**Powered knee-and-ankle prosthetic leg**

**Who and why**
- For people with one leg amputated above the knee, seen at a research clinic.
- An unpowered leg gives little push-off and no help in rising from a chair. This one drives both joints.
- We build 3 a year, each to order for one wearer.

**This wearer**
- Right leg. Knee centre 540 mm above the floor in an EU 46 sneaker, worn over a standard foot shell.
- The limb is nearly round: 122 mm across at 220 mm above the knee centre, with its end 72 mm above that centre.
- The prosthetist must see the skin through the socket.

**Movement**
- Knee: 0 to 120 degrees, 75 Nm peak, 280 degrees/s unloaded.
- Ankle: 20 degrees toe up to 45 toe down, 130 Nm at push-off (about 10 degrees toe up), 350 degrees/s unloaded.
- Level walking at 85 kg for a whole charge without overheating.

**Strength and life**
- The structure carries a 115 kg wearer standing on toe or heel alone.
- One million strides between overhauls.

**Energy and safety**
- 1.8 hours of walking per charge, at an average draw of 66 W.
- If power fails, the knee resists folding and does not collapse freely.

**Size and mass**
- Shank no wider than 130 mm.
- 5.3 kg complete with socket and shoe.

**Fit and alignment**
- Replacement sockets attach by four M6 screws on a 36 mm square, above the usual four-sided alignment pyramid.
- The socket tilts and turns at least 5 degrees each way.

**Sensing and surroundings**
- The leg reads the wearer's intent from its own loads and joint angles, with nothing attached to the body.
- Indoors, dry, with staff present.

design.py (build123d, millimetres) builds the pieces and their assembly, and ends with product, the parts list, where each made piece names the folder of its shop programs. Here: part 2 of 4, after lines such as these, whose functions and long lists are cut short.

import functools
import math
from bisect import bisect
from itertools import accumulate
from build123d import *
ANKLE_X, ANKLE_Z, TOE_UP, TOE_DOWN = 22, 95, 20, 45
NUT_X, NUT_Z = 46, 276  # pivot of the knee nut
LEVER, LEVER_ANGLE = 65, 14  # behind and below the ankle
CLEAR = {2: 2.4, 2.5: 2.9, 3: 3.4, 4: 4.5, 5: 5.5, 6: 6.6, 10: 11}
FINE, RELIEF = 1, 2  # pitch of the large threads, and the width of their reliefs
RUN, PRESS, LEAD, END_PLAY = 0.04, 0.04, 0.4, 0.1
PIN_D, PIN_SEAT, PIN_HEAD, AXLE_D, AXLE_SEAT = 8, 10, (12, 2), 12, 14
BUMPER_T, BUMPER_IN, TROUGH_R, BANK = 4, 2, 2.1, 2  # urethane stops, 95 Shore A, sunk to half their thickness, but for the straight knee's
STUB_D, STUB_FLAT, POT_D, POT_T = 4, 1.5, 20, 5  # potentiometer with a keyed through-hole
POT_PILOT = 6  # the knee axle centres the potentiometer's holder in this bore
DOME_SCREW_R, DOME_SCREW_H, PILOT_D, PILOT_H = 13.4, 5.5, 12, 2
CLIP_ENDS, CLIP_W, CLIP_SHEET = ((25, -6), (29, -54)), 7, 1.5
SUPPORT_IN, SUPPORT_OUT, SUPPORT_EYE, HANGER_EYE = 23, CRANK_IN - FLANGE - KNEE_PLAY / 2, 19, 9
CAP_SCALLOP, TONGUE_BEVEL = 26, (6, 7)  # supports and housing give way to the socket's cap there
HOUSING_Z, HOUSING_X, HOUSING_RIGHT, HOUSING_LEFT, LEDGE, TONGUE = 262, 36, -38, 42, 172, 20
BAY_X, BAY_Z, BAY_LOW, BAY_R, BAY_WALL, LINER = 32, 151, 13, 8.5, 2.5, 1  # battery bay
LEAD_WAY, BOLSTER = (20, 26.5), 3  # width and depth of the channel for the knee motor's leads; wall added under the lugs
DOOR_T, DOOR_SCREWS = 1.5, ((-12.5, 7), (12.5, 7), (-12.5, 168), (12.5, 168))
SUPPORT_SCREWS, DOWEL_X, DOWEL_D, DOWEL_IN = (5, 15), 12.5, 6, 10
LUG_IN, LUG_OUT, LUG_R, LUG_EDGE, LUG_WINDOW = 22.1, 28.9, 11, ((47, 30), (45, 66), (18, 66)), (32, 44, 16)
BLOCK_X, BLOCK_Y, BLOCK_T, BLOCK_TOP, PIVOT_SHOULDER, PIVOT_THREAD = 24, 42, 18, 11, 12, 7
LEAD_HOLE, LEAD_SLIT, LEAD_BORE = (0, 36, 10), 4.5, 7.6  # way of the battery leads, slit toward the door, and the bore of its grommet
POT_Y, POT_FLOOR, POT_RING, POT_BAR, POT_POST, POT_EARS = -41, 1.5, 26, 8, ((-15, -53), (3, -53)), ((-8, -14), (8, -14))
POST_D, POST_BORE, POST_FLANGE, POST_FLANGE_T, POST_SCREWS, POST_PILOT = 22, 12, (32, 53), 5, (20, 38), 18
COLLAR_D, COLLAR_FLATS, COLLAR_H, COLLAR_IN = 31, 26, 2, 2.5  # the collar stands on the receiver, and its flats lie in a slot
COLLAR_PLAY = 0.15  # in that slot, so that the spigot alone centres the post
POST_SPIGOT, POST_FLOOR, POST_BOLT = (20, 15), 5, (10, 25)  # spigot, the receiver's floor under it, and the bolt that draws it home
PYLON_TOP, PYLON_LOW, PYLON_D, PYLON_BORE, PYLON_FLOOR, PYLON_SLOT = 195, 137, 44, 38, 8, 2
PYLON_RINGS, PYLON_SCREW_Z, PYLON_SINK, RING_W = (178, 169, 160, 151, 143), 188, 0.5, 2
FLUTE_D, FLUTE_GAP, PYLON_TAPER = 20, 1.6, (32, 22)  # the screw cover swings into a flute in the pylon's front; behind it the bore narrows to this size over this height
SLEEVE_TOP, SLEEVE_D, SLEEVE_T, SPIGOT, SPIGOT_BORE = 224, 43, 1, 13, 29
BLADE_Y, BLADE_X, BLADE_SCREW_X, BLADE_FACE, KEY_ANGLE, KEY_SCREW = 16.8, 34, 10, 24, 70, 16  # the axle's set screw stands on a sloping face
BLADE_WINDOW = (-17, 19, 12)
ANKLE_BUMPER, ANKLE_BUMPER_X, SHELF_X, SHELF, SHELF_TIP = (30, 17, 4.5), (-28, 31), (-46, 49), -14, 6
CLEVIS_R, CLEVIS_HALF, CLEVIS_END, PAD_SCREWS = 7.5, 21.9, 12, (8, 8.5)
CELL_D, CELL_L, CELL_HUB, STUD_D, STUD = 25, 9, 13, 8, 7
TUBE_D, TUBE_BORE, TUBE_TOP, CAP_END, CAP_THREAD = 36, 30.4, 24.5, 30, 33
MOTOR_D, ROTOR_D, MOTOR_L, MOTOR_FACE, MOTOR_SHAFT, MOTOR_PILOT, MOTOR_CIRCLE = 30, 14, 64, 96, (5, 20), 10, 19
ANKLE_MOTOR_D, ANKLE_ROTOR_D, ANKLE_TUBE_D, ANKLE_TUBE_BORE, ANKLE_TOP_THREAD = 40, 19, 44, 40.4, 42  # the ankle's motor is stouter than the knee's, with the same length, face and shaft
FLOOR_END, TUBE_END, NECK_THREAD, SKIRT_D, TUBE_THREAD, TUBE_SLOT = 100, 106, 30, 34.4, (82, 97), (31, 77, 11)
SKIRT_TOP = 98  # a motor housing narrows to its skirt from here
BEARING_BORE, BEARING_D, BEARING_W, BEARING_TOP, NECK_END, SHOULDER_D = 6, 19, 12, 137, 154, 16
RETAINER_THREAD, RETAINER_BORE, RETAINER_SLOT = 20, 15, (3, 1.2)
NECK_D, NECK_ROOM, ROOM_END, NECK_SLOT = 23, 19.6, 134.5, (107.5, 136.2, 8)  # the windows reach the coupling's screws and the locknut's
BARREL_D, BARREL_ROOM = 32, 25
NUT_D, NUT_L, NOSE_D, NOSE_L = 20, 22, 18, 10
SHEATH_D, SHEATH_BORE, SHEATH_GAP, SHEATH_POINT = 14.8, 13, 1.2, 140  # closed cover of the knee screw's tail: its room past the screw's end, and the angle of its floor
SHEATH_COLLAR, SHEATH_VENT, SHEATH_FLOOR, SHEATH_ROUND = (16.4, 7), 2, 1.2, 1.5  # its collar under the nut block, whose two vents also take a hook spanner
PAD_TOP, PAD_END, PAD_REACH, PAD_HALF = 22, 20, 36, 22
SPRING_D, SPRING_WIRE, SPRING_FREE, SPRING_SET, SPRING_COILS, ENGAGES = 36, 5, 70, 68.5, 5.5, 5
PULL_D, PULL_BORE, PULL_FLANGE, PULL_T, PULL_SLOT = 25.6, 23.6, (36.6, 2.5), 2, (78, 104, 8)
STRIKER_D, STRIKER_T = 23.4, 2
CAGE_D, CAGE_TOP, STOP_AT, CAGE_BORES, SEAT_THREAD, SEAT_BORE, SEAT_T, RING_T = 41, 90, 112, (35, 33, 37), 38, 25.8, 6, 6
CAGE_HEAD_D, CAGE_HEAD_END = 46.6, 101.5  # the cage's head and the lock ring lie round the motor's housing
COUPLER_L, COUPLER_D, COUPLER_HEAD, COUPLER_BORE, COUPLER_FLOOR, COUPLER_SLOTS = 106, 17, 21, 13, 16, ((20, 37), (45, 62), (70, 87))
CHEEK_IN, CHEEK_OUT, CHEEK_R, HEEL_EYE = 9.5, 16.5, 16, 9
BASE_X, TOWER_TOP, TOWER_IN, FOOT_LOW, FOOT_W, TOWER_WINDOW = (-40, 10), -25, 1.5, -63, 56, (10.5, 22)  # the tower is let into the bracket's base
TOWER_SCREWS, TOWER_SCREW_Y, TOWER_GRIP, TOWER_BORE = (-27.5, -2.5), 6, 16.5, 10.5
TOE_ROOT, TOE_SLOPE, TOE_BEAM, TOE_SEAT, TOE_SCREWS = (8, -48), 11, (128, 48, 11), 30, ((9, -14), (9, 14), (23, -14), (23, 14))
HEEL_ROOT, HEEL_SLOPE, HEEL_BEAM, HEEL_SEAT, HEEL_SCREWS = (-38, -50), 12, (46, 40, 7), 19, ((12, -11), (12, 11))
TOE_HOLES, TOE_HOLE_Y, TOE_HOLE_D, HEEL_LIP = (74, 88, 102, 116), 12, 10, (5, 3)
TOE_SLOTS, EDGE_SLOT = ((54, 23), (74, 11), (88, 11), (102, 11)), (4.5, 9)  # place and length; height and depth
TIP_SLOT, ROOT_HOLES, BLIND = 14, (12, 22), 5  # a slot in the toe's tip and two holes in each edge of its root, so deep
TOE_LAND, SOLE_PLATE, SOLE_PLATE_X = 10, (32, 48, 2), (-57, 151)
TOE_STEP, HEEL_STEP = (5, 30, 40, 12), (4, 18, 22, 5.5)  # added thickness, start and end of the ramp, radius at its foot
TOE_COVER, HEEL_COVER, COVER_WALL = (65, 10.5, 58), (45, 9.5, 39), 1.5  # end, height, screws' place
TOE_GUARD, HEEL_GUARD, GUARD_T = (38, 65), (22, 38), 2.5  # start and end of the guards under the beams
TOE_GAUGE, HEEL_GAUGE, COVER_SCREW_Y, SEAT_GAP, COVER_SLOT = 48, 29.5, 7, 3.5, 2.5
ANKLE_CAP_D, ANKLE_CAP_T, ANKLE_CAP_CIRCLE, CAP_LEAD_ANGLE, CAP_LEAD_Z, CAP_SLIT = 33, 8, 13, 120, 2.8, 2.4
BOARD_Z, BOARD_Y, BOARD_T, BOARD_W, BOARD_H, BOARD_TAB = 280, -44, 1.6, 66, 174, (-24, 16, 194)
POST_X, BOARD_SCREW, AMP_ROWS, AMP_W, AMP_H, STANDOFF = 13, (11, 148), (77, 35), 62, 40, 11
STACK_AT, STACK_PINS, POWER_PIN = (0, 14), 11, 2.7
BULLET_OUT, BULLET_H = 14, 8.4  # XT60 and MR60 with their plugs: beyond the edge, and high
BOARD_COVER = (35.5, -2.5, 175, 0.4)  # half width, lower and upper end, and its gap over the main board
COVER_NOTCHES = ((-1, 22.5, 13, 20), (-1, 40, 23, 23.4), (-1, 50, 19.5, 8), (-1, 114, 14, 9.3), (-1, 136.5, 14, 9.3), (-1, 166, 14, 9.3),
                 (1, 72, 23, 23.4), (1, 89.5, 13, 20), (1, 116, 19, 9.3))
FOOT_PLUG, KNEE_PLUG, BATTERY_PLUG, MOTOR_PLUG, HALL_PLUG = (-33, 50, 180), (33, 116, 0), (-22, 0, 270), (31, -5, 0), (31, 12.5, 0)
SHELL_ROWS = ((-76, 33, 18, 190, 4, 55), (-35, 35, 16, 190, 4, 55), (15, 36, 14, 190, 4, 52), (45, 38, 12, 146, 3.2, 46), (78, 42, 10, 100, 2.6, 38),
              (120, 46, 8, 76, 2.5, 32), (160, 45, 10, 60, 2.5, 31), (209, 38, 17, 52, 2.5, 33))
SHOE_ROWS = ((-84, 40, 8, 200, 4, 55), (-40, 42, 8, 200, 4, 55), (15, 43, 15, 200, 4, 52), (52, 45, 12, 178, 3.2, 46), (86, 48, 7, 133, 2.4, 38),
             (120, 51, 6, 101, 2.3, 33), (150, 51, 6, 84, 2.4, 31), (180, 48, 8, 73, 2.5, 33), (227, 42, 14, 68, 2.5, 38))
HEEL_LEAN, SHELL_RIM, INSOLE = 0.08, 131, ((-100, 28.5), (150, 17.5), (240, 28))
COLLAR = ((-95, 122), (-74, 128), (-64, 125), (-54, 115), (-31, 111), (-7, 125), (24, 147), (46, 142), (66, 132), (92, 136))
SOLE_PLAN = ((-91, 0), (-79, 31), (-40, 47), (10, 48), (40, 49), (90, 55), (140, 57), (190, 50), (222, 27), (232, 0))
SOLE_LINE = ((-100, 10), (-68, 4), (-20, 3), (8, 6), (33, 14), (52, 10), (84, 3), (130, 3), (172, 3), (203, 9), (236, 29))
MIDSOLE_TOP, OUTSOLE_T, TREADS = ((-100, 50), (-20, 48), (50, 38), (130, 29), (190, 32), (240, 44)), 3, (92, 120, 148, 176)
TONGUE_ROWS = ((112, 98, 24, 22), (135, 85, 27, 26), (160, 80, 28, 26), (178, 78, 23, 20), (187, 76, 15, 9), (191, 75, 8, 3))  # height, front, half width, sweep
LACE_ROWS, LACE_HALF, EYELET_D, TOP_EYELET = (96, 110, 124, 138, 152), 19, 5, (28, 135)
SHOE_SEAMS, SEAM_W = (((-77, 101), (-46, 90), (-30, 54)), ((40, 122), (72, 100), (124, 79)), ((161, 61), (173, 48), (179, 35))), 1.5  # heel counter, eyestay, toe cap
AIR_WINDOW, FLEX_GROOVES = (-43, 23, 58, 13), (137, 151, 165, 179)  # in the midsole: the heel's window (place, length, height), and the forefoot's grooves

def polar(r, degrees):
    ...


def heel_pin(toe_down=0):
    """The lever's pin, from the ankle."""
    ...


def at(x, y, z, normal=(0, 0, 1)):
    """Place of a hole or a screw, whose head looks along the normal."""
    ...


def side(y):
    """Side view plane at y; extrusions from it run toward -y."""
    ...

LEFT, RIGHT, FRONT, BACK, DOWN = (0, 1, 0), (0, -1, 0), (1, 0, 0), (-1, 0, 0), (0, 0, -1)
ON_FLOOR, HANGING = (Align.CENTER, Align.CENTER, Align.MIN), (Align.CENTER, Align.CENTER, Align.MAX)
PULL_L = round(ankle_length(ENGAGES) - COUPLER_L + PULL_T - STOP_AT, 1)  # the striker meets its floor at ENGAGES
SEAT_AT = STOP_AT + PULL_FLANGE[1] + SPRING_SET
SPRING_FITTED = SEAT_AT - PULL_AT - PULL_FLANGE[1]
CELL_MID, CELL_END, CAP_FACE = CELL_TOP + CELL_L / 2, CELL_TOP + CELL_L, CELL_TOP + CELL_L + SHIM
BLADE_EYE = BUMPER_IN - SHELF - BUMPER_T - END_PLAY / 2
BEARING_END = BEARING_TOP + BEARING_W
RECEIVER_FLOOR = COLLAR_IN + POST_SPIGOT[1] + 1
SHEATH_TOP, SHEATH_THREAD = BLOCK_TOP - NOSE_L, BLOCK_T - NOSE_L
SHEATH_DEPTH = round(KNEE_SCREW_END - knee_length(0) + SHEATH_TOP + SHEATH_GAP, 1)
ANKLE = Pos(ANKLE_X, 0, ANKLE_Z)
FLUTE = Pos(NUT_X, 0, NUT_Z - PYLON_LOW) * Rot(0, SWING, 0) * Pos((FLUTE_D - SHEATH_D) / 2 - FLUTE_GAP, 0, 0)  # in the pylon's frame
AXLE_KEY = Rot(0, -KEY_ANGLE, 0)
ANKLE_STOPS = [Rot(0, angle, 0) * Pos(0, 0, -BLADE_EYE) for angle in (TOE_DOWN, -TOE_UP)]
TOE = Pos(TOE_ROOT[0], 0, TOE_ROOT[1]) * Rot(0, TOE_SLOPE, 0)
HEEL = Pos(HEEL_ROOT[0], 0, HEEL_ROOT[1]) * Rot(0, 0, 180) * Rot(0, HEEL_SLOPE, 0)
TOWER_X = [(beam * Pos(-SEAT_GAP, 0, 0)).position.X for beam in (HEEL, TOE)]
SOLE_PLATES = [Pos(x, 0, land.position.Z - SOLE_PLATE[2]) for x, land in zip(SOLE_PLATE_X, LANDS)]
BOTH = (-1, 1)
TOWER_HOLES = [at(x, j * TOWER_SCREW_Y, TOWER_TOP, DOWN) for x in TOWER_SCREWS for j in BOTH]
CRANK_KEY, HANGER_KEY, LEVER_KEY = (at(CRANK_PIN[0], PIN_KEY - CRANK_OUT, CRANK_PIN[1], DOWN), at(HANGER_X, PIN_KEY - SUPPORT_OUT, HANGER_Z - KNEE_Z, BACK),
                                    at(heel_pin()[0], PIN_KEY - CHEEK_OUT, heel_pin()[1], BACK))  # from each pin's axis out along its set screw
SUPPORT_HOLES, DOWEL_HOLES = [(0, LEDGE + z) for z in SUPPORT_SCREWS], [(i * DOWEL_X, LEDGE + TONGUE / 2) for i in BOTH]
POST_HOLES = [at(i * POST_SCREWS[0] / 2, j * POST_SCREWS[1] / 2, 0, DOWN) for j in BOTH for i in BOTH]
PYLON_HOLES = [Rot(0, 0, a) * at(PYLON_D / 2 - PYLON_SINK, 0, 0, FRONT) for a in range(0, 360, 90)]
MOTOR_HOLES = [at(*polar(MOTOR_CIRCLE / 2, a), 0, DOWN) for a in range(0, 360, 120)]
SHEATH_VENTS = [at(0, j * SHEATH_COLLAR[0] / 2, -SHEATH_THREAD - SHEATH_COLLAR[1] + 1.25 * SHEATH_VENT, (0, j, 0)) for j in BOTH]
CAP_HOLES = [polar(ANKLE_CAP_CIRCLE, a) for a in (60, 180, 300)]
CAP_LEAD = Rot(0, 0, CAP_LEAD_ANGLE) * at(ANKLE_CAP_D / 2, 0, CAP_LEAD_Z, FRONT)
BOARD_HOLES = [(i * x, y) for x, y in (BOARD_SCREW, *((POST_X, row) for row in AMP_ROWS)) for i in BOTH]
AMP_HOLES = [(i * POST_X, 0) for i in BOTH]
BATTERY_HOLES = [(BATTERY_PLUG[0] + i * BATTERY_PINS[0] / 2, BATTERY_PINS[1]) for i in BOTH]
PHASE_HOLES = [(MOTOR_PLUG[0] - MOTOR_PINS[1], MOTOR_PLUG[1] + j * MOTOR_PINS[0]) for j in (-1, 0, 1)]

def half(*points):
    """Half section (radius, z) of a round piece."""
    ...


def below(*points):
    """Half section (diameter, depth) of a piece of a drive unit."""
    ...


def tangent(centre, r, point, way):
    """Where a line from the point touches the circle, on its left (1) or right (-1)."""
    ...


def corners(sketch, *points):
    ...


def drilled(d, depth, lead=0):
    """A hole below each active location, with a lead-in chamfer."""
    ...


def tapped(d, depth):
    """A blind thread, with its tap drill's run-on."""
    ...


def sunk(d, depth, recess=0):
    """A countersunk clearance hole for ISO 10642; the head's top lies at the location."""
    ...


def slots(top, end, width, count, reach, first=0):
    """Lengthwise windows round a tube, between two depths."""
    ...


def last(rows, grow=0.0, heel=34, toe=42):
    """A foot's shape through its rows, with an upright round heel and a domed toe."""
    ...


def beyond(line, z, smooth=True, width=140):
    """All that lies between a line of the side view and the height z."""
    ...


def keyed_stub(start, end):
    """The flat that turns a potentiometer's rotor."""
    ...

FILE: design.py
def make_pot_holder():
    inner, outer = POT_Y + POT_FLOOR, POT_Y - POT_T
    bar, span = ((POT_POST[0][0] + POT_POST[1][0]) / 2, POT_POST[0][1]), POT_POST[1][0] - POT_POST[0][0]
    with BuildPart() as part:
        with BuildSketch(side(inner)) as outline:
            Circle(POT_RING / 2 + 1)
            Polygon((-12, -7), (-12, bar[1]), (0, bar[1]), (0, -32), (12, -18), (12, -7), align=None)
            with Locations(bar):
                SlotCenterToCenter(span, POT_BAR)
            fillet(corners(outline, (0, -32), (12, -18), *[(x, bar[1] + POT_BAR / 2) for x in (-12, 0)]), 2.5)
        extrude(amount=inner - outer)
        with BuildSketch(side(-SUPPORT_OUT)):  # bar that bridges the crank plate
            with Locations(bar):
                SlotCenterToCenter(span, POT_BAR)
        extrude(amount=-SUPPORT_OUT - inner)
        with Locations(at(0, outer, 0, RIGHT)):
            drilled(POT_D + 0.1, POT_T)
            drilled(POT_PILOT, inner - outer)
        with BuildSketch(side(outer + 3.5)):  # way of the potentiometer's lead
            SlotArc(Edge.make_line((0, 0), (0, -24)), 5)
        extrude(amount=3.5, mode=Mode.SUBTRACT)
        with Locations([at(x, outer, z, RIGHT) for x, z in POT_POST]):
            drilled(CLEAR[3], -SUPPORT_OUT - outer)
        with Locations([at(x, outer, z, RIGHT) for x, z in POT_EARS]):
            drilled(2, inner - outer)
    return part.part


def make_pot_ring():
    with BuildPart() as part:
        with BuildSketch():
            Circle(POT_RING / 2)
            for ear in POT_EARS:
                SlotArc(Edge.make_line((0, 0), ear), 5.5)
            Circle(POT_D / 2 - 1, mode=Mode.SUBTRACT)
            with Locations(*POT_EARS):
                Circle(CLEAR[2] / 2, mode=Mode.SUBTRACT)
        extrude(amount=CLIP_SHEET)
    return part.part


def make_housing():
    x, pivot, bay_mid = HOUSING_X / 2, (NUT_X, NUT_Z - HOUSING_Z), BAY_LOW + BAY_Z / 2
    posts = [(px, py + BOARD_Z - HOUSING_Z) for px, py in BOARD_HOLES]
    with BuildPart() as part:
        with BuildSketch(side(HOUSING_LEFT)):
            Rectangle(HOUSING_X, LEDGE, align=(Align.CENTER, Align.MIN))
        extrude(amount=HOUSING_LEFT - HOUSING_RIGHT)
        with BuildSketch(side(SUPPORT_IN)):  # tongue between the supports
            with Locations((0, LEDGE)):
                Polygon((-x, 0), (x, 0), (x, TONGUE), (TONGUE_BEVEL[0] - x, TONGUE), (-x, TONGUE - TONGUE_BEVEL[1]), align=None)
        extrude(amount=2 * SUPPORT_IN)
        with BuildSketch(side(LUG_OUT), side(-LUG_IN)) as lug:  # lugs of the knee nut
            Polygon((x, 0), tangent(pivot, LUG_R, (x, 0), -1), pivot, tangent(pivot, LUG_R, LUG_EDGE[0], 1), *LUG_EDGE, align=None)
            with Locations(pivot):
                Circle(LUG_R)
            fillet(corners(lug, *LUG_EDGE[:2]), 9)
            with Locations(LUG_WINDOW[:2]):
                Circle(LUG_WINDOW[2] / 2, mode=Mode.SUBTRACT)
        extrude(amount=LUG_OUT - LUG_IN)
        with Locations((x, HOUSING_RIGHT, 0)):
            Box(BOLSTER, HOUSING_LEFT - HOUSING_RIGHT, LUG_EDGE[2][1], align=Align.MIN)
        with BuildSketch(side(HOUSING_RIGHT)):  # posts of the main board
            with Locations(*posts):
                Circle(3.5)
        extrude(amount=HOUSING_RIGHT - BOARD_Y)
        with BuildSketch(side(HOUSING_LEFT)):  # battery bay
            with Locations((0, bay_mid)):
                RectangleRounded(BAY_X, BAY_Z, BAY_R)
        extrude(amount=HOUSING_LEFT - HOUSING_RIGHT - BAY_WALL, mode=Mode.SUBTRACT)
        with BuildSketch(Plane.XY.offset(LEDGE + TONGUE)):  # open to the front: the knee motor's leads lie here when the knee is straight
            with Locations((-BAY_X / 2, 0)):
                RectangleRounded(2 * BAY_X, LEAD_WAY[0], 4.5, align=(Align.MIN, Align.CENTER))
        extrude(amount=-LEAD_WAY[1], mode=Mode.SUBTRACT)
        with Locations([at(pivot[0], way * LUG_OUT, pivot[1], (0, way, 0)) for way in BOTH]):
            drilled(PIN_SEAT, LUG_OUT - LUG_IN)
        with Locations([at(hx, way * SUPPORT_IN, hz, (0, way, 0)) for hx, hz in SUPPORT_HOLES for way in BOTH]):
            drilled(5, SUPPORT_IN - LEAD_WAY[0] / 2)
        with Locations([at(hx, SUPPORT_IN, hz, LEFT) for hx, hz in DOWEL_HOLES]):
            drilled(DOWEL_D, 2 * SUPPORT_IN)
        with Locations([at(hx, HOUSING_LEFT, hz, LEFT) for hx, hz in DOOR_SCREWS]):
            tapped(3, 8)
        with Locations([at(hx, BOARD_Y, hz, RIGHT) for hx, hz in posts[:2]]):
            tapped(3, 6)
        with Locations([at(hx, BOARD_Y, hz, RIGHT) for hx, hz in posts[2:]]):
            drilled(3, HOUSING_RIGHT + BAY_WALL - BOARD_Y)
        with Locations(at(LEAD_HOLE[0], LEAD_HOLE[1], 0, DOWN)):
            drilled(LEAD_HOLE[2], BAY_LOW + 2, LEAD)
        with Locations((LEAD_HOLE[0], HOUSING_LEFT, 0)):  # the leads drop in as the battery slides home
            Box(LEAD_SLIT, 4, BAY_LOW + 2, align=ON_FLOOR, mode=Mode.SUBTRACT)
        with Locations(POST_HOLES):
            tapped(5, 9)
        with Locations(at(0, 0, 0, DOWN)):
            drilled(POST_PILOT, 2 * PILOT_H, LEAD)
    return part.part


def make_door():
    with BuildPart() as part:
        with BuildSketch():
            with Locations((0, LEDGE / 2)):
                RectangleRounded(HOUSING_X, LEDGE, 2)
            with Locations(*DOOR_SCREWS):
                Circle(CLEAR[3] / 2, mode=Mode.SUBTRACT)
        extrude(amount=DOOR_T)
    return part.part


def make_door_pad():
    with BuildPart() as part:
        with BuildSketch():
            RectangleRounded(BAY_X - 2 * LINER, BAY_Z - 2 * LINER, BAY_R - LINER)
        extrude(amount=LINER)
    return part.part


def make_shank_pyramid():
    """The post under the housing, upside down on the leg: z runs toward the pylon, from the receiver's top."""
    r, stem, p, s = COLLAR_D / 2, POST_D / 2, (POST_PILOT - RUN) / 2, (POST_SPIGOT[0] - RUN) / 2
    top, flange, end, bolt = SLEEVE_TOP - HOUSING_Z, POST_FLANGE[1] / 2, COLLAR_IN + POST_SPIGOT[1], POST_BOLT[0] / 2
    with BuildPart() as part:
        revolve(half((bolt, end), (s - 1, end), (s, end - 1), (s, COLLAR_IN), (r, COLLAR_IN), (r, -COLLAR_H), (stem, stem - r - COLLAR_H), (stem, top + POST_FLANGE_T + 2), (stem + 2, top + POST_FLANGE_T),
                     (flange, top + POST_FLANGE_T), (flange, top), (p, top), (p, top - PILOT_H + LEAD), (p - LEAD, top - PILOT_H), (POST_BORE / 2, top - PILOT_H), (POST_BORE / 2, -COLLAR_H), (bolt, -COLLAR_H)), Axis.Z)
        with Locations([(way * (POST_FLANGE[0] + flange) / 2, 0, top) for way in BOTH]):
            Box(flange, 2 * flange, POST_FLANGE_T, align=ON_FLOOR, mode=Mode.SUBTRACT)
        with Locations([(0, way * (COLLAR_FLATS + r) / 2, COLLAR_IN) for way in BOTH]):
            Box(COLLAR_D, r, COLLAR_IN + COLLAR_H + r - stem, align=HANGING, mode=Mode.SUBTRACT)
        with Locations([Pos(0, 0, top) * hole for hole in POST_HOLES]):
            drilled(CLEAR[5], POST_FLANGE_T)
    return part.part


def make_pylon_receiver():
    """In the post's frame."""
    r, shoulder, s = SLEEVE_D / 2, SLEEVE_TOP - PYLON_TOP, (PYLON_BORE - RUN) / 2
    with BuildPart() as part:
        revolve(half((0, 0), (r - 2, 0), (r, 2), (r, shoulder), (s, shoulder), (s, shoulder + SPIGOT - 1), (s - 1, shoulder + SPIGOT), (0, shoulder + SPIGOT)), Axis.Z)
        Box(SLEEVE_D, COLLAR_FLATS + COLLAR_PLAY, COLLAR_IN, align=ON_FLOOR, mode=Mode.SUBTRACT)  # clocks the post
        with Locations(at(0, 0, COLLAR_IN, DOWN)):
            drilled(POST_SPIGOT[0], RECEIVER_FLOOR - COLLAR_IN)
            drilled(CLEAR[POST_BOLT[0]], shoulder)
        with Locations((0, 0, shoulder + SPIGOT)):
            drilled(SPIGOT_BORE, shoulder + SPIGOT - RECEIVER_FLOOR - POST_FLOOR)
        with Locations([Pos(0, 0, SLEEVE_TOP - PYLON_SCREW_Z) * hole for hole in PYLON_HOLES]):
            drilled(4, 12)
    return part.part


def make_sleeve():
    with BuildPart() as part:
        with BuildSketch():
            Circle(SLEEVE_D / 2 + SLEEVE_T)
            Circle(SLEEVE_D / 2, mode=Mode.SUBTRACT)
        extrude(amount=SLEEVE_TOP - COLLAR_IN - PYLON_TOP)
    return part.part


def make_pylon():
    r, b, top = PYLON_D / 2, PYLON_BORE / 2, PYLON_TOP - PYLON_LOW
    with BuildPart() as part:
        revolve(half((0, 0), (r - 1, 0), (r, 1), (r, top - LEAD), (r - LEAD, top), (b + LEAD, top), (b, top - LEAD),
                     (b, PYLON_FLOOR + PYLON_TAPER[1]), (PYLON_TAPER[0] / 2, PYLON_FLOOR), (0, PYLON_FLOOR)), Axis.Z)
        for z in PYLON_RINGS:
            z -= PYLON_LOW + RING_W / 2
            revolve(half((r - 1, z), (r, z), (r, z + RING_W), (r - 1, z + RING_W)), Axis.Z, mode=Mode.SUBTRACT)
        Box(PYLON_D, BLADE_Y + END_PLAY, PYLON_SLOT, align=ON_FLOOR, mode=Mode.SUBTRACT)  # clocks the extension
        with Locations(FLUTE):
            drilled(FLUTE_D, NUT_Z - ANKLE_Z)
        with Locations([at(way * BLADE_SCREW_X, 0, PYLON_FLOOR) for way in BOTH]):
            drilled(CLEAR[6], PYLON_FLOOR)
        with Locations([Pos(0, 0, PYLON_SCREW_Z - PYLON_LOW) * hole * Pos(0, 0, PYLON_SINK) for hole in PYLON_HOLES]):
            drilled(CLEAR[4], 6, (2.24 * 4 - CLEAR[4]) / 2 + PYLON_SINK)
    return part.part


def make_extension():
    """About the ankle. Its underside is a V, whose faces lie flat on the bracket's bumpers at the two ends of the range."""
    top, back, front = PYLON_LOW + PYLON_SLOT - ANKLE_Z, -ANKLE_X - BLADE_X / 2, -ANKLE_X + BLADE_X / 2
    on_stop = lambda k, x: tuple((ANKLE_STOPS[k] * Pos(x, 0, 0)).position)[::2]
    (cos, sin), (key_x, key_z) = polar(1, TOE_DOWN), polar(1, KEY_ANGLE)
    heel, nose = on_stop(0, (back + BLADE_EYE * sin) / cos), on_stop(1, ANKLE_BUMPER_X[1] + ANKLE_BUMPER[0] / 2)
    brow, knuckle = [(x, (BLADE_FACE - x * key_x) / key_z) for x in (nose[0], front)]
    with BuildPart() as part:
        with BuildSketch(side(BLADE_Y / 2)) as outline:
            Polygon((back, top), heel, on_stop(0, 0), (0, 0), on_stop(1, 0), nose, brow, knuckle, (front, top), align=None)
            Circle(BLADE_EYE)
            fillet(corners(outline, knuckle), 9)
            with Locations(BLADE_WINDOW[:2]):
                Circle(BLADE_WINDOW[2] / 2, mode=Mode.SUBTRACT)
        extrude(amount=BLADE_Y)
        with Locations([at(0, way * BLADE_Y / 2, 0, (0, way, 0)) for way in BOTH]):
            drilled(AXLE_D, BLADE_Y, LEAD)
        with Locations([at(way * BLADE_SCREW_X - ANKLE_X, 0, top) for way in BOTH]):
            tapped(6, 12)
        with Locations(AXLE_KEY * at(BLADE_FACE, 0, 0, FRONT)):
            drilled(5, BLADE_FACE)
    return part.part


def make_ankle_axle():
    """z runs from the leg's middle toward the potentiometer."""
    r, s, z, end = (AXLE_D - RUN) / 2, (STUB_D - RUN) / 2, CHEEK_OUT - 0.5, CHEEK_OUT + POT_T
    with BuildPart() as part:
        revolve(half((0, -z), (r - LEAD, -z), (r, LEAD - z), (r, z - LEAD), (r - LEAD, z), (s, z), (s, end - LEAD), (s - LEAD, end), (0, end)), Axis.Z)
        keyed_stub(z - 0.2, end)
        with Locations((AXLE_D / 2 - 1, 0, 0)):  # flat for the set screw
            Box(2, AXLE_D, 7, align=(Align.MIN, Align.CENTER, Align.CENTER), mode=Mode.SUBTRACT)
    return part.part


def make_main_board():
    with BuildPart() as part:
        with BuildSketch():
            Polygon(*main_board_outline(), align=None)
            with Locations(*BOARD_HOLES):
                Circle(1.6, mode=Mode.SUBTRACT)
            with Locations(*BATTERY_HOLES):  # pins of the XT60 header
                Circle(POWER_PIN / 2, mode=Mode.SUBTRACT)
        extrude(amount=BOARD_T)
    return part.part


def main_board_outline():
    x, (left, right, top), c = BOARD_W / 2, BOARD_TAB, 3
    return [(c - x, 0), (x - c, 0), (x, c), (x, BOARD_H - c), (x - c, BOARD_H), (right + c, BOARD_H), (right, BOARD_H + c), (right, top - c), (right - c, top),
            (left + c, top), (left, top - c), (left, BOARD_H + c), (left - c, BOARD_H), (-x, BOARD_H), (-x, c)]


def make_amplifier():
    with BuildPart() as part:
        with BuildSketch():
            Rectangle(AMP_W, AMP_H)
            with Locations(*AMP_HOLES):
                Circle(1.6, mode=Mode.SUBTRACT)
            with Locations(*PHASE_HOLES):  # pins of the MR60 header
                Circle(POWER_PIN / 2, mode=Mode.SUBTRACT)
        extrude(amount=BOARD_T)
    return part.part


def make_board_cover():
    """In the main board's frame. It rests on the upper spacers."""
    (half_width, low, high, gap), rest = BOARD_COVER, 2 * (BOARD_T + STANDOFF)
    with BuildPart() as part:
        with BuildSketch(Plane.XY.offset(BOARD_T + gap)):
            with Locations((0, (low + high) / 2)):
                RectangleRounded(2 * half_width, high - low, 4)
        extrude(amount=rest + COVER_WALL - BOARD_T - gap)
        with BuildSketch(Plane.XY):
            with Locations((0, (low + high) / 2)):
                RectangleRounded(2 * (half_width - COVER_WALL), high - low - 2 * COVER_WALL, 4 - COVER_WALL)
        extrude(amount=rest, mode=Mode.SUBTRACT)
        for way, y, width, deep in COVER_NOTCHES:
            with Locations((way * half_width, y, 0)):
                Box(8, width, deep, align=ON_FLOOR, mode=Mode.SUBTRACT)
        with Locations((BATTERY_PLUG[0], low, 0)):
            Box(17, 8, BOARD_T + BULLET_H + 0.8, align=ON_FLOOR, mode=Mode.SUBTRACT)
        with Locations([(x, y, rest + COVER_WALL) for x, y in BOARD_HOLES[2:]]):
            drilled(CLEAR[3], COVER_WALL)
    return part.part


# Drive units, each piece about the unit's upper pivot


def make_clevis():
    with BuildPart() as part:
        with BuildSketch(side(CLEVIS_HALF)):
            Circle(CLEVIS_R)
            Rectangle(2 * CLEVIS_R, CLEVIS_END, align=(Align.CENTER, Align.MAX))
        extrude(amount=2 * CLEVIS_HALF)
        chamfer(part.edges().filter_by(Axis.X).group_by(Axis.Z)[0], 4)
        with Locations([at(0, way * CLEVIS_HALF, 0, (0, way, 0)) for way in BOTH]):
            drilled(PIN_SEAT, 2 * CLEVIS_HALF, LEAD)
        with Locations(at(0, 0, -CLEVIS_END, DOWN)):
            drilled(STUD_D, CLEVIS_END)
        with Locations([at(CLEVIS_R, way * PAD_SCREWS[0], -PAD_SCREWS[1], FRONT) for way in BOTH]):
            tapped(3, 8)
    return part.part


def make_guard_pad():
    with BuildPart() as part:
        with BuildSketch(Plane.XY.offset(-PAD_END)) as plan:
            with Locations((CLEVIS_R, 0)):
                Rectangle(PAD_REACH - CLEVIS_R, 2 * PAD_HALF, align=(Align.MIN, Align.CENTER))
            fillet(plan.vertices().group_by(Axis.X)[-1], 18)
        extrude(amount=PAD_TOP + PAD_END)
        fillet([e for e in part.edges() if e.center().X > CLEVIS_R + 1 and e.bounding_box().size.Z < 0.01], 9)
        with Locations((0, 0, -CLEVIS_END + 1)):  # room round the load cell
            Cylinder(CELL_D / 2 + 2, PAD_END, align=HANGING, mode=Mode.SUBTRACT)
        with BuildSketch(side(PAD_HALF)):  # room for the knee plate
            Polygon((CLEVIS_R, CLEVIS_R + 4), (CLEVIS_R + 10, PAD_TOP), (CLEVIS_R, PAD_TOP), align=None)
        extrude(amount=2 * PAD_HALF, mode=Mode.SUBTRACT)
        with Locations([at(PAD_REACH, way * PAD_SCREWS[0], -PAD_SCREWS[1], FRONT) for way in BOTH]):
            drilled(CLEAR[3], PAD_REACH)
            drilled(6.5, PAD_REACH - CLEVIS_R - 10)
    return part.part


def motor_cap(d, screw):
    with BuildPart() as part:
        revolve(below((STUD_D, CAP_FACE), (d - 2, CAP_FACE), (d, CAP_FACE + 1), (d, TUBE_TOP), (screw - 1.6, TUBE_TOP), (screw - 1.6, TUBE_TOP + RELIEF),
                      (screw, TUBE_TOP + RELIEF), (screw, CAP_END - 0.7), (screw - 1.4, CAP_END), (STUD_D, CAP_END)), Axis.Z)
        with Locations([at(*polar(10, a), -CAP_FACE) for a in range(45, 360, 90)]):  # for a pin spanner
            drilled(5, CAP_END - CAP_FACE)
    return part.part


def make_motor_cap():
    return motor_cap(TUBE_D, CAP_THREAD)


def make_ankle_motor_cap():
    return motor_cap(ANKLE_TUBE_D, ANKLE_TOP_THREAD)

def motor_housing(d, bore, screw, *outside):
    """A slotted tube with the motor's floor; outside: its profile from the windows down to the skirt."""
    skirt = SKIRT_TOP + (outside[-1][0] - SKIRT_D) / 2
    with BuildPart() as part:
        revolve(below((screw, TUBE_TOP), (d - 0.6, TUBE_TOP), (d, TUBE_TOP + 0.3), *outside, (SKIRT_D, skirt), (SKIRT_D, TUBE_END),
                      (NECK_THREAD, TUBE_END), (NECK_THREAD, FLOOR_END + RELIEF), (NECK_THREAD + 0.2, FLOOR_END + RELIEF),
                      (NECK_THREAD + 0.2, FLOOR_END), (MOTOR_PILOT, FLOOR_END), (MOTOR_PILOT, MOTOR_FACE), (bore, MOTOR_FACE), (bore, CAP_END + RELIEF + 0.5),
                      (screw + 0.2, CAP_END + RELIEF + 0.5), (screw + 0.2, CAP_END + 0.5), (screw, CAP_END + 0.5)), Axis.Z)
        slots(*TUBE_SLOT, 4, d)
        with Locations([Pos(0, 0, 0.2 - FLOOR_END) * hole for hole in MOTOR_HOLES]):
            sunk(3, FLOOR_END - MOTOR_FACE, 0.2)
    return part.part


def make_motor_housing():
    return motor_housing(TUBE_D, TUBE_BORE, CAP_THREAD, (TUBE_D, SKIRT_TOP))


def make_ankle_motor_housing():
    """Its outer thread carries the spring cage."""
    d, root, (start, end) = ANKLE_TUBE_D, ANKLE_TUBE_D - 1.6, TUBE_THREAD
    return motor_housing(d, ANKLE_TUBE_BORE, ANKLE_TOP_THREAD, (d, start - RELIEF), (root, start - RELIEF), (root, start), (d, start), (d, end - 0.8), (root, end), (root, SKIRT_TOP))


def bearing_seat():
    """From the retainer's thread up to the shoulder that the bearing stands against."""
    d, relief = BEARING_D, BEARING_END + 0.5  # H6
    return ((RETAINER_THREAD, NECK_END), (RETAINER_THREAD, relief), (RETAINER_THREAD + 0.2, relief), (RETAINER_THREAD + 0.2, relief - RELIEF), (d, relief - RELIEF),
            (d, BEARING_TOP), (SHOULDER_D, BEARING_TOP), (SHOULDER_D, ROOM_END))


def make_retainer():
    """A threaded ring that clamps the bearing's outer ring and takes the screw's pull; z = 0 on the bearing."""
    thick, (width, depth) = NECK_END - BEARING_END, RETAINER_SLOT
    with BuildPart() as part:
        revolve(below((BEARING_D - 2.5, 0), (RETAINER_THREAD - 1.2, 0), (RETAINER_THREAD, 0.6), (RETAINER_THREAD, thick - 0.3), (RETAINER_THREAD - 0.6, thick), (RETAINER_BORE, thick),
                      (RETAINER_BORE, 0.75)), Axis.Z)
        with Locations((0, 0, -thick)):  # for a tube spanner
            Box(RETAINER_THREAD, width, depth, align=ON_FLOOR, mode=Mode.SUBTRACT)
    return part.part


def make_knee_barrel():
    shoulder = TUBE_END + RELIEF
    with BuildPart() as part:
        revolve(below((BARREL_ROOM, FLOOR_END), (NECK_THREAD - 1.4, FLOOR_END), (NECK_THREAD, FLOOR_END + 0.7), (NECK_THREAD, TUBE_END), (NECK_THREAD - 1.6, TUBE_END), (NECK_THREAD - 1.6, shoulder),
                      (BARREL_D, shoulder), (BARREL_D, NECK_END - 1), (BARREL_D - 2, NECK_END), *bearing_seat(), (BARREL_ROOM, ROOM_END)), Axis.Z)
        slots(shoulder + 1, NECK_SLOT[1], NECK_SLOT[2] + 1, 4, BARREL_D)
    return part.part


def make_ankle_neck():
    with BuildPart() as part:
        revolve(below((NECK_ROOM, FLOOR_END), (NECK_THREAD - 1.4, FLOOR_END), (NECK_THREAD, FLOOR_END + 0.7), (NECK_THREAD, TUBE_END - 0.7), (NECK_THREAD - 1.4, TUBE_END), (NECK_D, TUBE_END),
                      (NECK_D, NECK_END - 0.5), (NECK_D - 1, NECK_END), *bearing_seat(), (NECK_ROOM, ROOM_END)), Axis.Z)
        slots(*NECK_SLOT, 2, NECK_D)
    return part.part


def make_nut_block():
    """About its pivot. Its thread takes the ball nut from above and the screw cover from below."""
    with BuildPart() as part:
        with BuildSketch(Plane.XY.offset(BLOCK_TOP - BLOCK_T)):
            RectangleRounded(BLOCK_X, BLOCK_Y, 4)
            Circle(NOSE_D / 2, mode=Mode.SUBTRACT)
        extrude(amount=BLOCK_T)
        with Locations([at(0, way * BLOCK_Y / 2, 0, (0, way, 0)) for way in BOTH]):
            drilled(6, BLOCK_Y / 2)
            drilled(PIN_D, PIVOT_SHOULDER + BLOCK_Y / 2 - LUG_OUT - END_PLAY)  # the shoulder bears here, not the thread
    return part.part


def make_screw_cover():
    """Stands still round the knee screw's tail, and keeps tongue, lace and grit off it; z = 0 on the ball nut's nose, against which it is tightened."""
    (collar, long), slope = SHEATH_COLLAR, math.tan(math.radians(90 - SHEATH_POINT / 2))
    neck, tip = SHEATH_THREAD + long, SHEATH_DEPTH + slope * SHEATH_BORE / 2
    end, land = tip + SHEATH_FLOOR, SHEATH_D / 4
    rim = end - slope * (SHEATH_D - land) / 2
    with BuildPart() as part:
        revolve(below((SHEATH_BORE + 2 * LEAD, 0), (NOSE_D - 1.4, 0), (NOSE_D, 0.7), (NOSE_D, SHEATH_THREAD), (collar, SHEATH_THREAD + RELIEF), (collar, neck), (SHEATH_D, neck + RELIEF),
                      (SHEATH_D, rim), (land, end), (0, end), (0, tip), (SHEATH_BORE, SHEATH_DEPTH), (SHEATH_BORE, LEAD)), Axis.Z)
        fillet(part.edges().filter_by(GeomType.CIRCLE).filter_by_position(Axis.Z, -rim - 0.01, -rim + 0.01), SHEATH_ROUND)
        with Locations(SHEATH_VENTS):
            drilled(SHEATH_VENT, collar / 2)
    return part.part


def make_lock_ring():
    top = CAGE_TOP - RING_T
    with BuildPart() as part:
        revolve(below((ANKLE_TUBE_D, top), (CAGE_HEAD_D - 0.6, top), (CAGE_HEAD_D, top + 0.3), (CAGE_HEAD_D, CAGE_TOP - 0.3), (CAGE_HEAD_D - 0.6, CAGE_TOP), (ANKLE_TUBE_D, CAGE_TOP)), Axis.Z)
    return part.part


def make_cage():
    """Screws 2 up or down the motor housing to set where the spring engages; the lock ring jams it."""
    (upper, stop, lower), thread_end, end = CAGE_BORES, TUBE_THREAD[1] + 1, SEAT_AT + SEAT_T
    with BuildPart() as part:
        revolve(below((ANKLE_TUBE_D, CAGE_TOP), (CAGE_HEAD_D - 0.6, CAGE_TOP), (CAGE_HEAD_D, CAGE_TOP + 0.3), (CAGE_HEAD_D, CAGE_HEAD_END), (CAGE_D, CAGE_HEAD_END + (CAGE_HEAD_D - CAGE_D) / 2),
                      (CAGE_D, end - 0.8), (CAGE_D - 1.6, end), (SEAT_THREAD, end), (SEAT_THREAD, SEAT_AT + 1.5),
                      (SEAT_THREAD + 0.2, SEAT_AT + 1.5), (SEAT_THREAD + 0.2, SEAT_AT), (lower, SEAT_AT), (lower, STOP_AT), (stop, STOP_AT), (stop, STOP_AT - 3), (upper, STOP_AT - 4),
                      (upper, thread_end + RELIEF + (ANKLE_TUBE_D - upper) / 2), (ANKLE_TUBE_D - FINE, thread_end + RELIEF + FINE / 2), (ANKLE_TUBE_D - FINE, thread_end + RELIEF),
                      (ANKLE_TUBE_D + 0.2, thread_end + RELIEF), (ANKLE_TUBE_D + 0.2, thread_end), (ANKLE_TUBE_D, thread_end)), Axis.Z)
        slots(STOP_AT + 6, SEAT_AT - 6, 11, 4, CAGE_D)
    return part.part


def make_spring_seat():
    """z = 0 under the spring; its bore guides the pull-down."""
    with BuildPart() as part:
        revolve(below((SEAT_BORE + 0.8, 0), (SEAT_THREAD - 0.6, 0), (SEAT_THREAD, 0.3), (SEAT_THREAD, SEAT_T - 0.6), (SEAT_THREAD - 1.2, SEAT_T), (SEAT_BORE, SEAT_T), (SEAT_BORE, 0.4)), Axis.Z)
        with Locations([at(0, way * 16, -SEAT_T, DOWN) for way in BOTH]):  # for a pin spanner
            drilled(2.5, 3)
    return part.part


def make_striker():
    """z = 0 on the coupler; the ball nut clamps it."""
    r, hole = STRIKER_D / 2, NOSE_D / 2 + 0.05
    with BuildPart() as part:
        revolve(half((hole, 0), (r, 0), (r, STRIKER_T - LEAD), (r - LEAD, STRIKER_T), (hole, STRIKER_T)), Axis.Z)
    return part.part


def make_spring():
    with BuildPart() as part:
        with BuildSketch():
            Circle(SPRING_D / 2)
            Circle(SPRING_D / 2 - SPRING_WIRE, mode=Mode.SUBTRACT)
        extrude(amount=SPRING_FITTED)
    return part.part


def make_pull_down():
    """z = 0 on its flange, which rides on the spring; the striker draws it down by its floor."""
    (flange, thick), floor, hole = PULL_FLANGE, PULL_L - PULL_T, COUPLER_HEAD + 0.2
    with BuildPart() as part:
        revolve(below((PULL_BORE + 2 * LEAD, 0), (flange, 0), (flange, thick), (PULL_D, thick), (PULL_D, PULL_L - 0.5), (PULL_D - 1, PULL_L), (hole, PULL_L), (hole, floor), (PULL_BORE, floor), (PULL_BORE, LEAD)), Axis.Z)
        slots(*PULL_SLOT, 2, PULL_D)  # for the nut's spanner and grease
    return part.part


def make_coupler():
    """About the lever's pin."""
    r, head, nose, b = COUPLER_D / 2, COUPLER_HEAD / 2, NOSE_D / 2, COUPLER_BORE / 2
    thread_end = COUPLER_L - NOSE_L + 1
    with BuildPart() as part:
        revolve(half((0, -r), (head, -r), (head, 10), (r, 10 + head - r), (r, thread_end - 8), (head, thread_end - 8 + head - r), (head, COUPLER_L - LEAD), (head - LEAD, COUPLER_L), (nose, COUPLER_L),
                     (nose, thread_end), (nose - FINE / 2, thread_end), (nose - FINE / 2, thread_end - RELIEF), (b, thread_end - RELIEF), (b, COUPLER_FLOOR), (0, COUPLER_FLOOR)), Axis.Z)
        with BuildSketch(side(BLADE_Y / 2)) as eye:
            Circle(r)
            Rectangle(COUPLER_D, 15, align=(Align.CENTER, Align.MIN))
        with BuildPart(mode=Mode.PRIVATE) as waste:
            with Locations((0, 0, -r)):
                Box(2 * COUPLER_HEAD, 2 * COUPLER_HEAD, r + 10 + head - r, align=ON_FLOOR)
            extrude(eye.sketch, BLADE_Y, mode=Mode.SUBTRACT)
        add(waste.part, mode=Mode.SUBTRACT)
        with Locations([at(0, way * BLADE_Y / 2, 0, (0, way, 0)) for way in BOTH]):
            drilled(PIN_SEAT, BLADE_Y, LEAD)
        for low, high in COUPLER_SLOTS:
            slots(-high, -low, 7, 2, COUPLER_D)
    return part.part


# Foot


def make_ankle_bracket():
    """About the ankle."""
    pin_at, low, tip = heel_pin(), TOWER_TOP - TOWER_IN, (SHELF_X[1], SHELF)
    with BuildPart() as part:
        with BuildSketch(side(CHEEK_OUT)):
            Circle(CHEEK_R)
            with Locations(pin_at):
                Circle(HEEL_EYE)
            ridge = math.degrees(math.atan2(pin_at[1], pin_at[0]) - math.acos((CHEEK_R - HEEL_EYE) / LEVER))
            Polygon(*[(x, low) for x in BASE_X], (tip[0], SHELF - SHELF_TIP), tip, tangent((0, 0), CHEEK_R, tip, -1), polar(CHEEK_R, ridge), Vector(pin_at) + Vector(polar(HEEL_EYE, ridge)), pin_at,
                    tangent(pin_at, HEEL_EYE, (BASE_X[0], low), 1), align=None)
        extrude(amount=2 * CHEEK_OUT)
        with Locations((0, 0, SHELF), (SHELF_X[0] - LEVER, 0, low - 1)):
            Box(2 * LEVER, 2 * CHEEK_IN, LEVER, align=ON_FLOOR, mode=Mode.SUBTRACT)
        with Locations((sum(TOWER_X) / 2, 0, TOWER_TOP)):  # channel that keys it on the tower
            Box(TOWER_X[1] - TOWER_X[0] + END_PLAY, 2 * CHEEK_OUT, TOWER_IN, align=HANGING, mode=Mode.SUBTRACT)
        with BuildSketch(Plane.XY.offset(SHELF)):  # pockets of the bumpers
            with Locations([(x, 0) for x in ANKLE_BUMPER_X]):
                RectangleRounded(ANKLE_BUMPER[0] + 0.6, ANKLE_BUMPER[1] + 0.6, ANKLE_BUMPER[2])
        extrude(amount=-BUMPER_IN, mode=Mode.SUBTRACT)
        with BuildSketch(side(CHEEK_OUT), side(2.5 - CHEEK_OUT)) as recess:
            Polygon((-52, -19), (-19, -22), (-19, 5), (-52, -7), align=None)
            fillet(recess.vertices(), 3.5)
        extrude(amount=2.5, mode=Mode.SUBTRACT)
        for way in BOTH:
            with Locations(at(0, way * CHEEK_OUT, 0, (0, way, 0))):
                drilled(AXLE_SEAT, CHEEK_OUT, LEAD)
            with Locations(at(pin_at[0], way * CHEEK_OUT, pin_at[1], (0, way, 0))):
                drilled(PIN_D, CHEEK_OUT, LEAD)
            with Locations([at(x, way * CHEEK_OUT, z, (0, way, 0)) for x, z in CAP_HOLES]):
                drilled(2.5, CHEEK_OUT - CHEEK_IN)
        with Locations(TOWER_HOLES):
            drilled(6, SHELF - TOWER_TOP)
        with Locations(LEVER_KEY * Pos(0, 0, HEEL_EYE)):
            drilled(3, HEEL_EYE)
    return part.part


def make_ankle_cap():
    """z = 0 on the bracket's cheek."""
    r = ANKLE_CAP_D / 2
    with BuildPart() as part:
        revolve(half((POT_D / 2 + 0.05, 0), (r, 0), (r, ANKLE_CAP_T - 1), (r - 1, ANKLE_CAP_T), (0, ANKLE_CAP_T), (0, POT_T + 0.5), (POT_D / 2 + 0.05, POT_T + 0.5)), Axis.Z)
        with Locations([at(x, y, ANKLE_CAP_T) for x, y in CAP_HOLES]):
            drilled(CLEAR[2.5], ANKLE_CAP_T)
        with Locations(CAP_LEAD):  # way of the lead
            drilled(3, r - POT_D / 2 + 2)
        with Locations(Rot(0, 0, CAP_LEAD_ANGLE)):  # open to the face, so that the potentiometer goes in with its lead on
            Box(ANKLE_CAP_D, CAP_SLIT, CAP_LEAD_Z, align=(Align.MIN, Align.CENTER, Align.MIN), mode=Mode.SUBTRACT)
    return part.part


def make_foot_block():
    """About the ankle."""
    (toe_end, toe_root), (heel_end, heel_root) = [[tuple((beam * Pos(s, 0, 0)).position)[::2] for s in (length, -SEAT_GAP)] for beam, length in ((TOE, TOE_SEAT), (HEEL, HEEL_SEAT))]
    back, front = TOWER_X
    with BuildPart() as part:
        with BuildSketch(side(FOOT_W / 2)) as outline:  # a tower between two sloping seats
            Polygon((heel_end[0], FOOT_LOW), (toe_end[0], FOOT_LOW), toe_end, toe_root, (front, TOWER_TOP), (back, TOWER_TOP), heel_root, heel_end, align=None)
            fillet(corners(outline, toe_root, heel_root), SEAT_GAP)
        extrude(amount=FOOT_W)
        with BuildSketch(Plane.XY.offset(FOOT_LOW)) as plan:  # full width beside the front counterbores, which the toe's moment passes
            rim = ((heel_end[0], HEEL_BEAM[1] / 2), (back - 11, HEEL_BEAM[1] / 2), (back - 5, CHEEK_OUT), (front - 21, CHEEK_OUT), (front - 9, FOOT_W / 2), (toe_end[0], FOOT_W / 2))
            Polygon(*[(x, -y) for x, y in rim], *rim[::-1], align=None)
            fillet(plan.vertices(), 5.5)
        extrude(amount=TOWER_TOP - FOOT_LOW, mode=Mode.INTERSECT)
        with BuildSketch(side(FOOT_W / 2)):  # lightening window
            with Locations(((back + front) / 2, (TOWER_TOP + FOOT_LOW) / 2)):
                SlotOverall(*TOWER_WINDOW[::-1], rotation=90)
        extrude(amount=FOOT_W, mode=Mode.SUBTRACT)
        with Locations([Pos(0, 0, FOOT_LOW - TOWER_TOP) * hole for hole in TOWER_HOLES]):
            drilled(CLEAR[6], TOWER_TOP - FOOT_LOW)
            drilled(TOWER_BORE, TOWER_TOP - FOOT_LOW - TOWER_GRIP)
        with Locations([TOE * at(x, y, 0) for x, y in TOE_SCREWS] + [HEEL * at(x, y, 0) for x, y in HEEL_SCREWS]):
            drilled(6, 16)
    return part.part


def beam_root(width, step, z=0):
    """The thick root of a beam whose top lies at z, with its ramp."""
    high, start, end, r = step
    with BuildPart() as part:
        with BuildSketch(side(width / 2)) as outline:
            Polygon((0, z - 1), (end + r, z - 1), (end + r, z), (end, z), (start, z + high), (0, z + high), align=None)
            fillet(corners(outline, (end, z)), r)
        extrude(amount=width)
    return part.part


def make_toe_beam():
    length, width, thick = TOE_BEAM
    root = beam_root(width, TOE_STEP, thick)
    with BuildPart() as part:
        with BuildSketch() as plan:
            Rectangle(length, width, align=(Align.MIN, Align.CENTER))
            fillet(plan.vertices().group_by(Axis.X)[-1], 12)
            with Locations([(x, way * TOE_HOLE_Y) for x in TOE_HOLES for way in BOTH]):
                Circle(TOE_HOLE_D / 2, mode=Mode.SUBTRACT)
        extrude(amount=thick)
        add(root)
        with BuildSketch(side(width / 2)):  # level land
            Polygon((length - TOE_LAND, 0), (length, 0), (length, TOE_LAND * math.tan(math.radians(TOE_SLOPE))), align=None)
        extrude(amount=width, mode=Mode.SUBTRACT)
        with BuildSketch(side(width / 2), side(EDGE_SLOT[1] - width / 2)):  # lightening slots in both edges
            for x, slot in TOE_SLOTS:
                with Locations((x, thick / 2)):
                    SlotOverall(slot, EDGE_SLOT[0])
        extrude(amount=EDGE_SLOT[1], mode=Mode.SUBTRACT)
        with BuildSketch(Plane.YZ.offset(length)):  # and in the tip
            with Locations((0, thick / 2 + 1)):
                SlotOverall(TIP_SLOT, EDGE_SLOT[0])
        extrude(amount=-BLIND, mode=Mode.SUBTRACT)
        with Locations([at(x, way * width / 2, thick / 2, (0, way, 0)) for x in ROOT_HOLES for way in BOTH]):
            drilled(EDGE_SLOT[0], BLIND)
        with Locations([at(x, y, thick + TOE_STEP[0]) for x, y in TOE_SCREWS]):
            drilled(CLEAR[6], thick + TOE_STEP[0])
        with Locations([at(TOE_COVER[2], way * COVER_SCREW_Y, thick) for way in BOTH]):
            drilled(2.5, thick)
    return part.part


def make_heel_beam():
    length, width, thick = HEEL_BEAM
    root = beam_root(width, HEEL_STEP, thick)
    with BuildPart() as part:
        with BuildSketch(side(width / 2)):
            Polygon((0, 0), (length - HEEL_LIP[0], 0), (length - HEEL_LIP[0], -HEEL_LIP[1] - HEEL_LIP[0] * math.tan(math.radians(HEEL_SLOPE))), (length, -HEEL_LIP[1]), (length, thick), (0, thick), align=None)
        extrude(amount=width)
        fillet(part.edges().filter_by(Axis.Z).group_by(Axis.X)[-1], 10 - HEEL_LIP[0] - 0.5)
        add(root)
        with Locations([at(x, y, thick + HEEL_STEP[0]) for x, y in HEEL_SCREWS]):
            drilled(CLEAR[6], thick + HEEL_STEP[0])
        with Locations([at(HEEL_COVER[2], way * COVER_SCREW_Y, thick) for way in BOTH]):
            drilled(2.5, thick)
    return part.part


def make_sole_plate():
    with BuildPart() as part:
        with BuildSketch():
            Ellipse(SOLE_PLATE[0] / 2, SOLE_PLATE[1] / 2)
        extrude(amount=SOLE_PLATE[2])
    return part.part


def cover(width, step, end, height, screws):
    """A hood over a beam's gauges and screws, with a low tail for its own screws; z = 0 on the beam."""
    start, tail, root = 2, 3, beam_root(width + 2, (step[0] + 0.3, step[1] + 0.3, step[2] + 0.3, step[3]))
    with BuildPart() as part:
        with BuildSketch(side(width / 2)) as outline:
            Polygon((start, 0), (end, 0), (end, tail), (screws - 4, tail), (screws - 14, height), (start, height), align=None)
            fillet(corners(outline, (screws - 14, height)), 12)
        extrude(amount=width)
        fillet(part.edges().filter_by(Axis.Z).group_by(Axis.X)[-1], 4.5)
        with BuildSketch(side(width / 2 - COVER_WALL)):
            Polygon((start + COVER_WALL, 0), (screws - 4, 0), (screws - 4, tail - 2), (screws - 15, height - COVER_WALL), (start + COVER_WALL, height - COVER_WALL), align=None)
        extrude(amount=width - 2 * COVER_WALL, mode=Mode.SUBTRACT)
        with Locations([at(screws, way * COVER_SCREW_Y, tail) for way in BOTH]):
            drilled(CLEAR[2.5], tail)
        add(root, mode=Mode.SUBTRACT)
        with BuildSketch(Plane.XY.offset(height)):  # slot for the gauges' lead, open to the rear so that the cover lifts off it
            SlotArc(Edge.make_line((0, 0), (step[1], 0)), COVER_SLOT)
        extrude(amount=-height, mode=Mode.SUBTRACT)
    return part.part


def make_toe_cover():
    return cover(TOE_BEAM[1], TOE_STEP, *TOE_COVER)


def make_heel_cover():
    return cover(HEEL_BEAM[1], HEEL_STEP, *HEEL_COVER)


def guard(width, start, end):
    """A plate bonded under a beam's gauged length; z = 0 on the beam's underside."""
    with BuildPart() as part:
        with BuildSketch():
            with Locations(((start + end) / 2, 0)):
                RectangleRounded(end - start, width - 2, 3)
        extrude(amount=-GUARD_T)
        fillet(part.faces().sort_by(Axis.Z)[0].edges(), 1.5)
    return part.part


def make_toe_guard():
    return guard(TOE_BEAM[1], *TOE_GUARD)


def make_heel_guard():
    return guard(HEEL_BEAM[1], *HEEL_GUARD)




def make_foot_shell():
    """In the leg's frame."""
    toe_tip, heel_tip = (ANKLE * TOE * Pos(TOE_BEAM[0], 0, 0)).position, (ANKLE * HEEL * Pos(HEEL_BEAM[0], 0, -HEEL_LIP[1])).position
    heel_bed, toe_bed = [plate.position for plate in SOLE_PLATES]
    plates = [place * make_sole_plate() for place in SOLE_PLATES]
    toe_nose, heel_back = (ANKLE * TOE * Pos(TOE_BEAM[0], 0, TOE_BEAM[2])).position, (ANKLE * HEEL * Pos(HEEL_BEAM[0], 0, HEEL_BEAM[2])).position
    with BuildPart() as room:
        with BuildSketch(side(FOOT_W / 2 + 0.5)):
            Polygon((heel_tip.X, heel_tip.Z), (heel_tip.X, heel_bed.Z), (heel_bed.X + SOLE_PLATE[0] / 2 + 1, heel_bed.Z), (toe_bed.X - SOLE_PLATE[0] / 2 - 1, toe_bed.Z), (toe_tip.X, toe_bed.Z),
                    (toe_nose.X, toe_nose.Z), (90, 62), (58, 80), (56, 104), (46, 112), (46, 140), (-66, 140), (-69, 60), (heel_back.X, heel_back.Z), align=None)
        extrude(amount=FOOT_W + 1)
        with BuildSketch():
            Polygon((-72, -12), (-64, -20.3), (-48, -22), (-34, -28.5), (64, -28.5), (80, -24.3), (170, -24.3), (170, 24.3), (80, 24.3), (64, 28.5), (-34, 28.5), (-48, 22), (-64, 20.3), (-72, 12), align=None)
        extrude(amount=150, mode=Mode.INTERSECT)
    with BuildPart() as part:
        add(last(SHELL_ROWS))
        add(beyond(INSOLE, -10, smooth=False), mode=Mode.SUBTRACT)
        split(bisect_by=Plane.XY.offset(SHELL_RIM), keep=Keep.BOTTOM)
        add([room.part, *plates], mode=Mode.SUBTRACT)
        with Locations(ANKLE * Pos(0, 0, TOWER_TOP - 2)):  # room for the bracket's shelf and the extension's nose
            Box(SHELF_X[1] + 1, 2 * CHEEK_OUT + 1, SHELL_RIM, align=(Align.MIN, Align.CENTER, Align.MIN), mode=Mode.SUBTRACT)
        with BuildSketch(Plane.YZ.offset(-40)):  # the heel is cut open for the coupler
            with Locations((0, SHELL_RIM)):
                SlotOverall(110, 47, rotation=90)
        extrude(amount=-50, mode=Mode.SUBTRACT)
        with Locations((52, 0, 102)):  # the instep is cut open for the end of the knee screw
            Cylinder(24, 40, align=ON_FLOOR, mode=Mode.SUBTRACT)
        with BuildSketch():  # gaps between the toes
            for y, start in ((-27, 168), (-14, 172), (0, 175), (16, 175)):
                with Locations((start, y)):
                    Rectangle(50, 1.5, align=(Align.MIN, Align.CENTER))
        extrude(amount=80, mode=Mode.SUBTRACT)
    return part.part


def sole_plan(z, shrink=0):
    with BuildSketch(Plane.XY.offset(z)) as sketch:
        with BuildLine():
            rim = [(x - shrink * (x - 70) / 160, w * (1 - shrink / 50)) for x, w in SOLE_PLAN]
            Spline(*rim, *[(x, -w) for x, w in rim[-2:0:-1]], periodic=True)
        make_face()
    return sketch.sketch


def make_shoe():
    """In the leg's frame: midsole, upper with its overlays, and tongue. With the knee straight the screw cover presses the tongue forward from 9 degrees toe up,
    as a shin would; the coupler folds the heel collar from 22 degrees toe down."""
    with BuildPart() as moulding:
        with BuildSketch(side(70)):
            with Locations(AIR_WINDOW[:2]):
                SlotOverall(*AIR_WINDOW[2:])
            with Locations([(x, 17) for x in FLEX_GROOVES]):
                SlotOverall(18, 3, rotation=80)
        extrude(amount=140)
        loft([sole_plan(0, 1.8), sole_plan(55, 3.8)], mode=Mode.SUBTRACT)
    with BuildPart() as midsole:
        loft([sole_plan(0), sole_plan(55, 2)])
        add([beyond(MIDSOLE_TOP, 90), moulding.part], mode=Mode.SUBTRACT)
    with BuildPart() as tongue:
        for z, front, w, sweep_back in TONGUE_ROWS:
            with BuildSketch(Plane.XY.offset(z)):
                SlotArc(Edge.make_three_point_arc((front - sweep_back, -w), (front, 0), (front - sweep_back, w)), 8)
        loft()
    with BuildPart() as panels:  # mesh, seams and eyelets lie lower than the leather round them
        with BuildSketch(side(70)) as windows:
            Polygon((-20, 62), (30, 54), (52, 96), (20, 112), (-8, 96), align=None)
            Polygon((46, 52), (84, 45), (100, 78), (70, 92), align=None)
            Polygon((102, 43), (136, 41), (134, 66), (114, 73), align=None)
            Polygon((152, 60), (176, 54), (206, 60), (206, 100), (162, 100), align=None)
            fillet(windows.vertices(), 6)
            for seam in SHOE_SEAMS:
                SlotArc(Edge.make_three_point_arc(*seam), SEAM_W)
        extrude(amount=140)
        with Locations([(x, way * (LACE_HALF + 1), 60) for x in LACE_ROWS for way in BOTH]):
            Cylinder(EYELET_D / 2, 80, align=ON_FLOOR)
        add(last(SHOE_ROWS, -1.5), mode=Mode.SUBTRACT)
    with BuildPart() as room:
        add(last(SHELL_ROWS, 0.6))
        add(beyond(INSOLE, -10, smooth=False), mode=Mode.SUBTRACT)
    with BuildPart() as part:
        add(last(SHOE_ROWS))
        add(beyond(COLLAR, 230), mode=Mode.SUBTRACT)
        add(panels.part, mode=Mode.SUBTRACT)
        with Locations((46, 0, 110)):  # throat
            Cylinder(29, 60, align=ON_FLOOR, mode=Mode.SUBTRACT)
        with Locations(at(TOP_EYELET[0], 70, TOP_EYELET[1], LEFT)):
            drilled(EYELET_D, 140)
        add(midsole.part)
        add(beyond(SOLE_LINE, -10), mode=Mode.SUBTRACT)
        add(room.part, mode=Mode.SUBTRACT)
        add(tongue.part)
    return part.part


def make_outsole():
    with BuildPart() as part:
        loft([sole_plan(-5, -0.5), sole_plan(55, 1.5)])
        add(beyond(SOLE_LINE, 90), mode=Mode.SUBTRACT)
        add(beyond([(x, z - OUTSOLE_T) for x, z in SOLE_LINE], -10), mode=Mode.SUBTRACT)
        split(bisect_by=Plane.XY, keep=Keep.TOP)
        with Locations([(x, 0, 0) for x in TREADS]):
            Box(9, 140, 1.6, align=ON_FLOOR, mode=Mode.SUBTRACT)
    return part.part


def make_battery():
    with BuildPart() as part:
        with BuildSketch(side(HOUSING_LEFT - LINER)):
            RectangleRounded(BAY_X - 2 * LINER, BAY_Z - 2 * LINER, BAY_R - LINER)
        extrude(amount=HOUSING_LEFT - HOUSING_RIGHT - BAY_WALL - 2 * LINER)
    return part.part
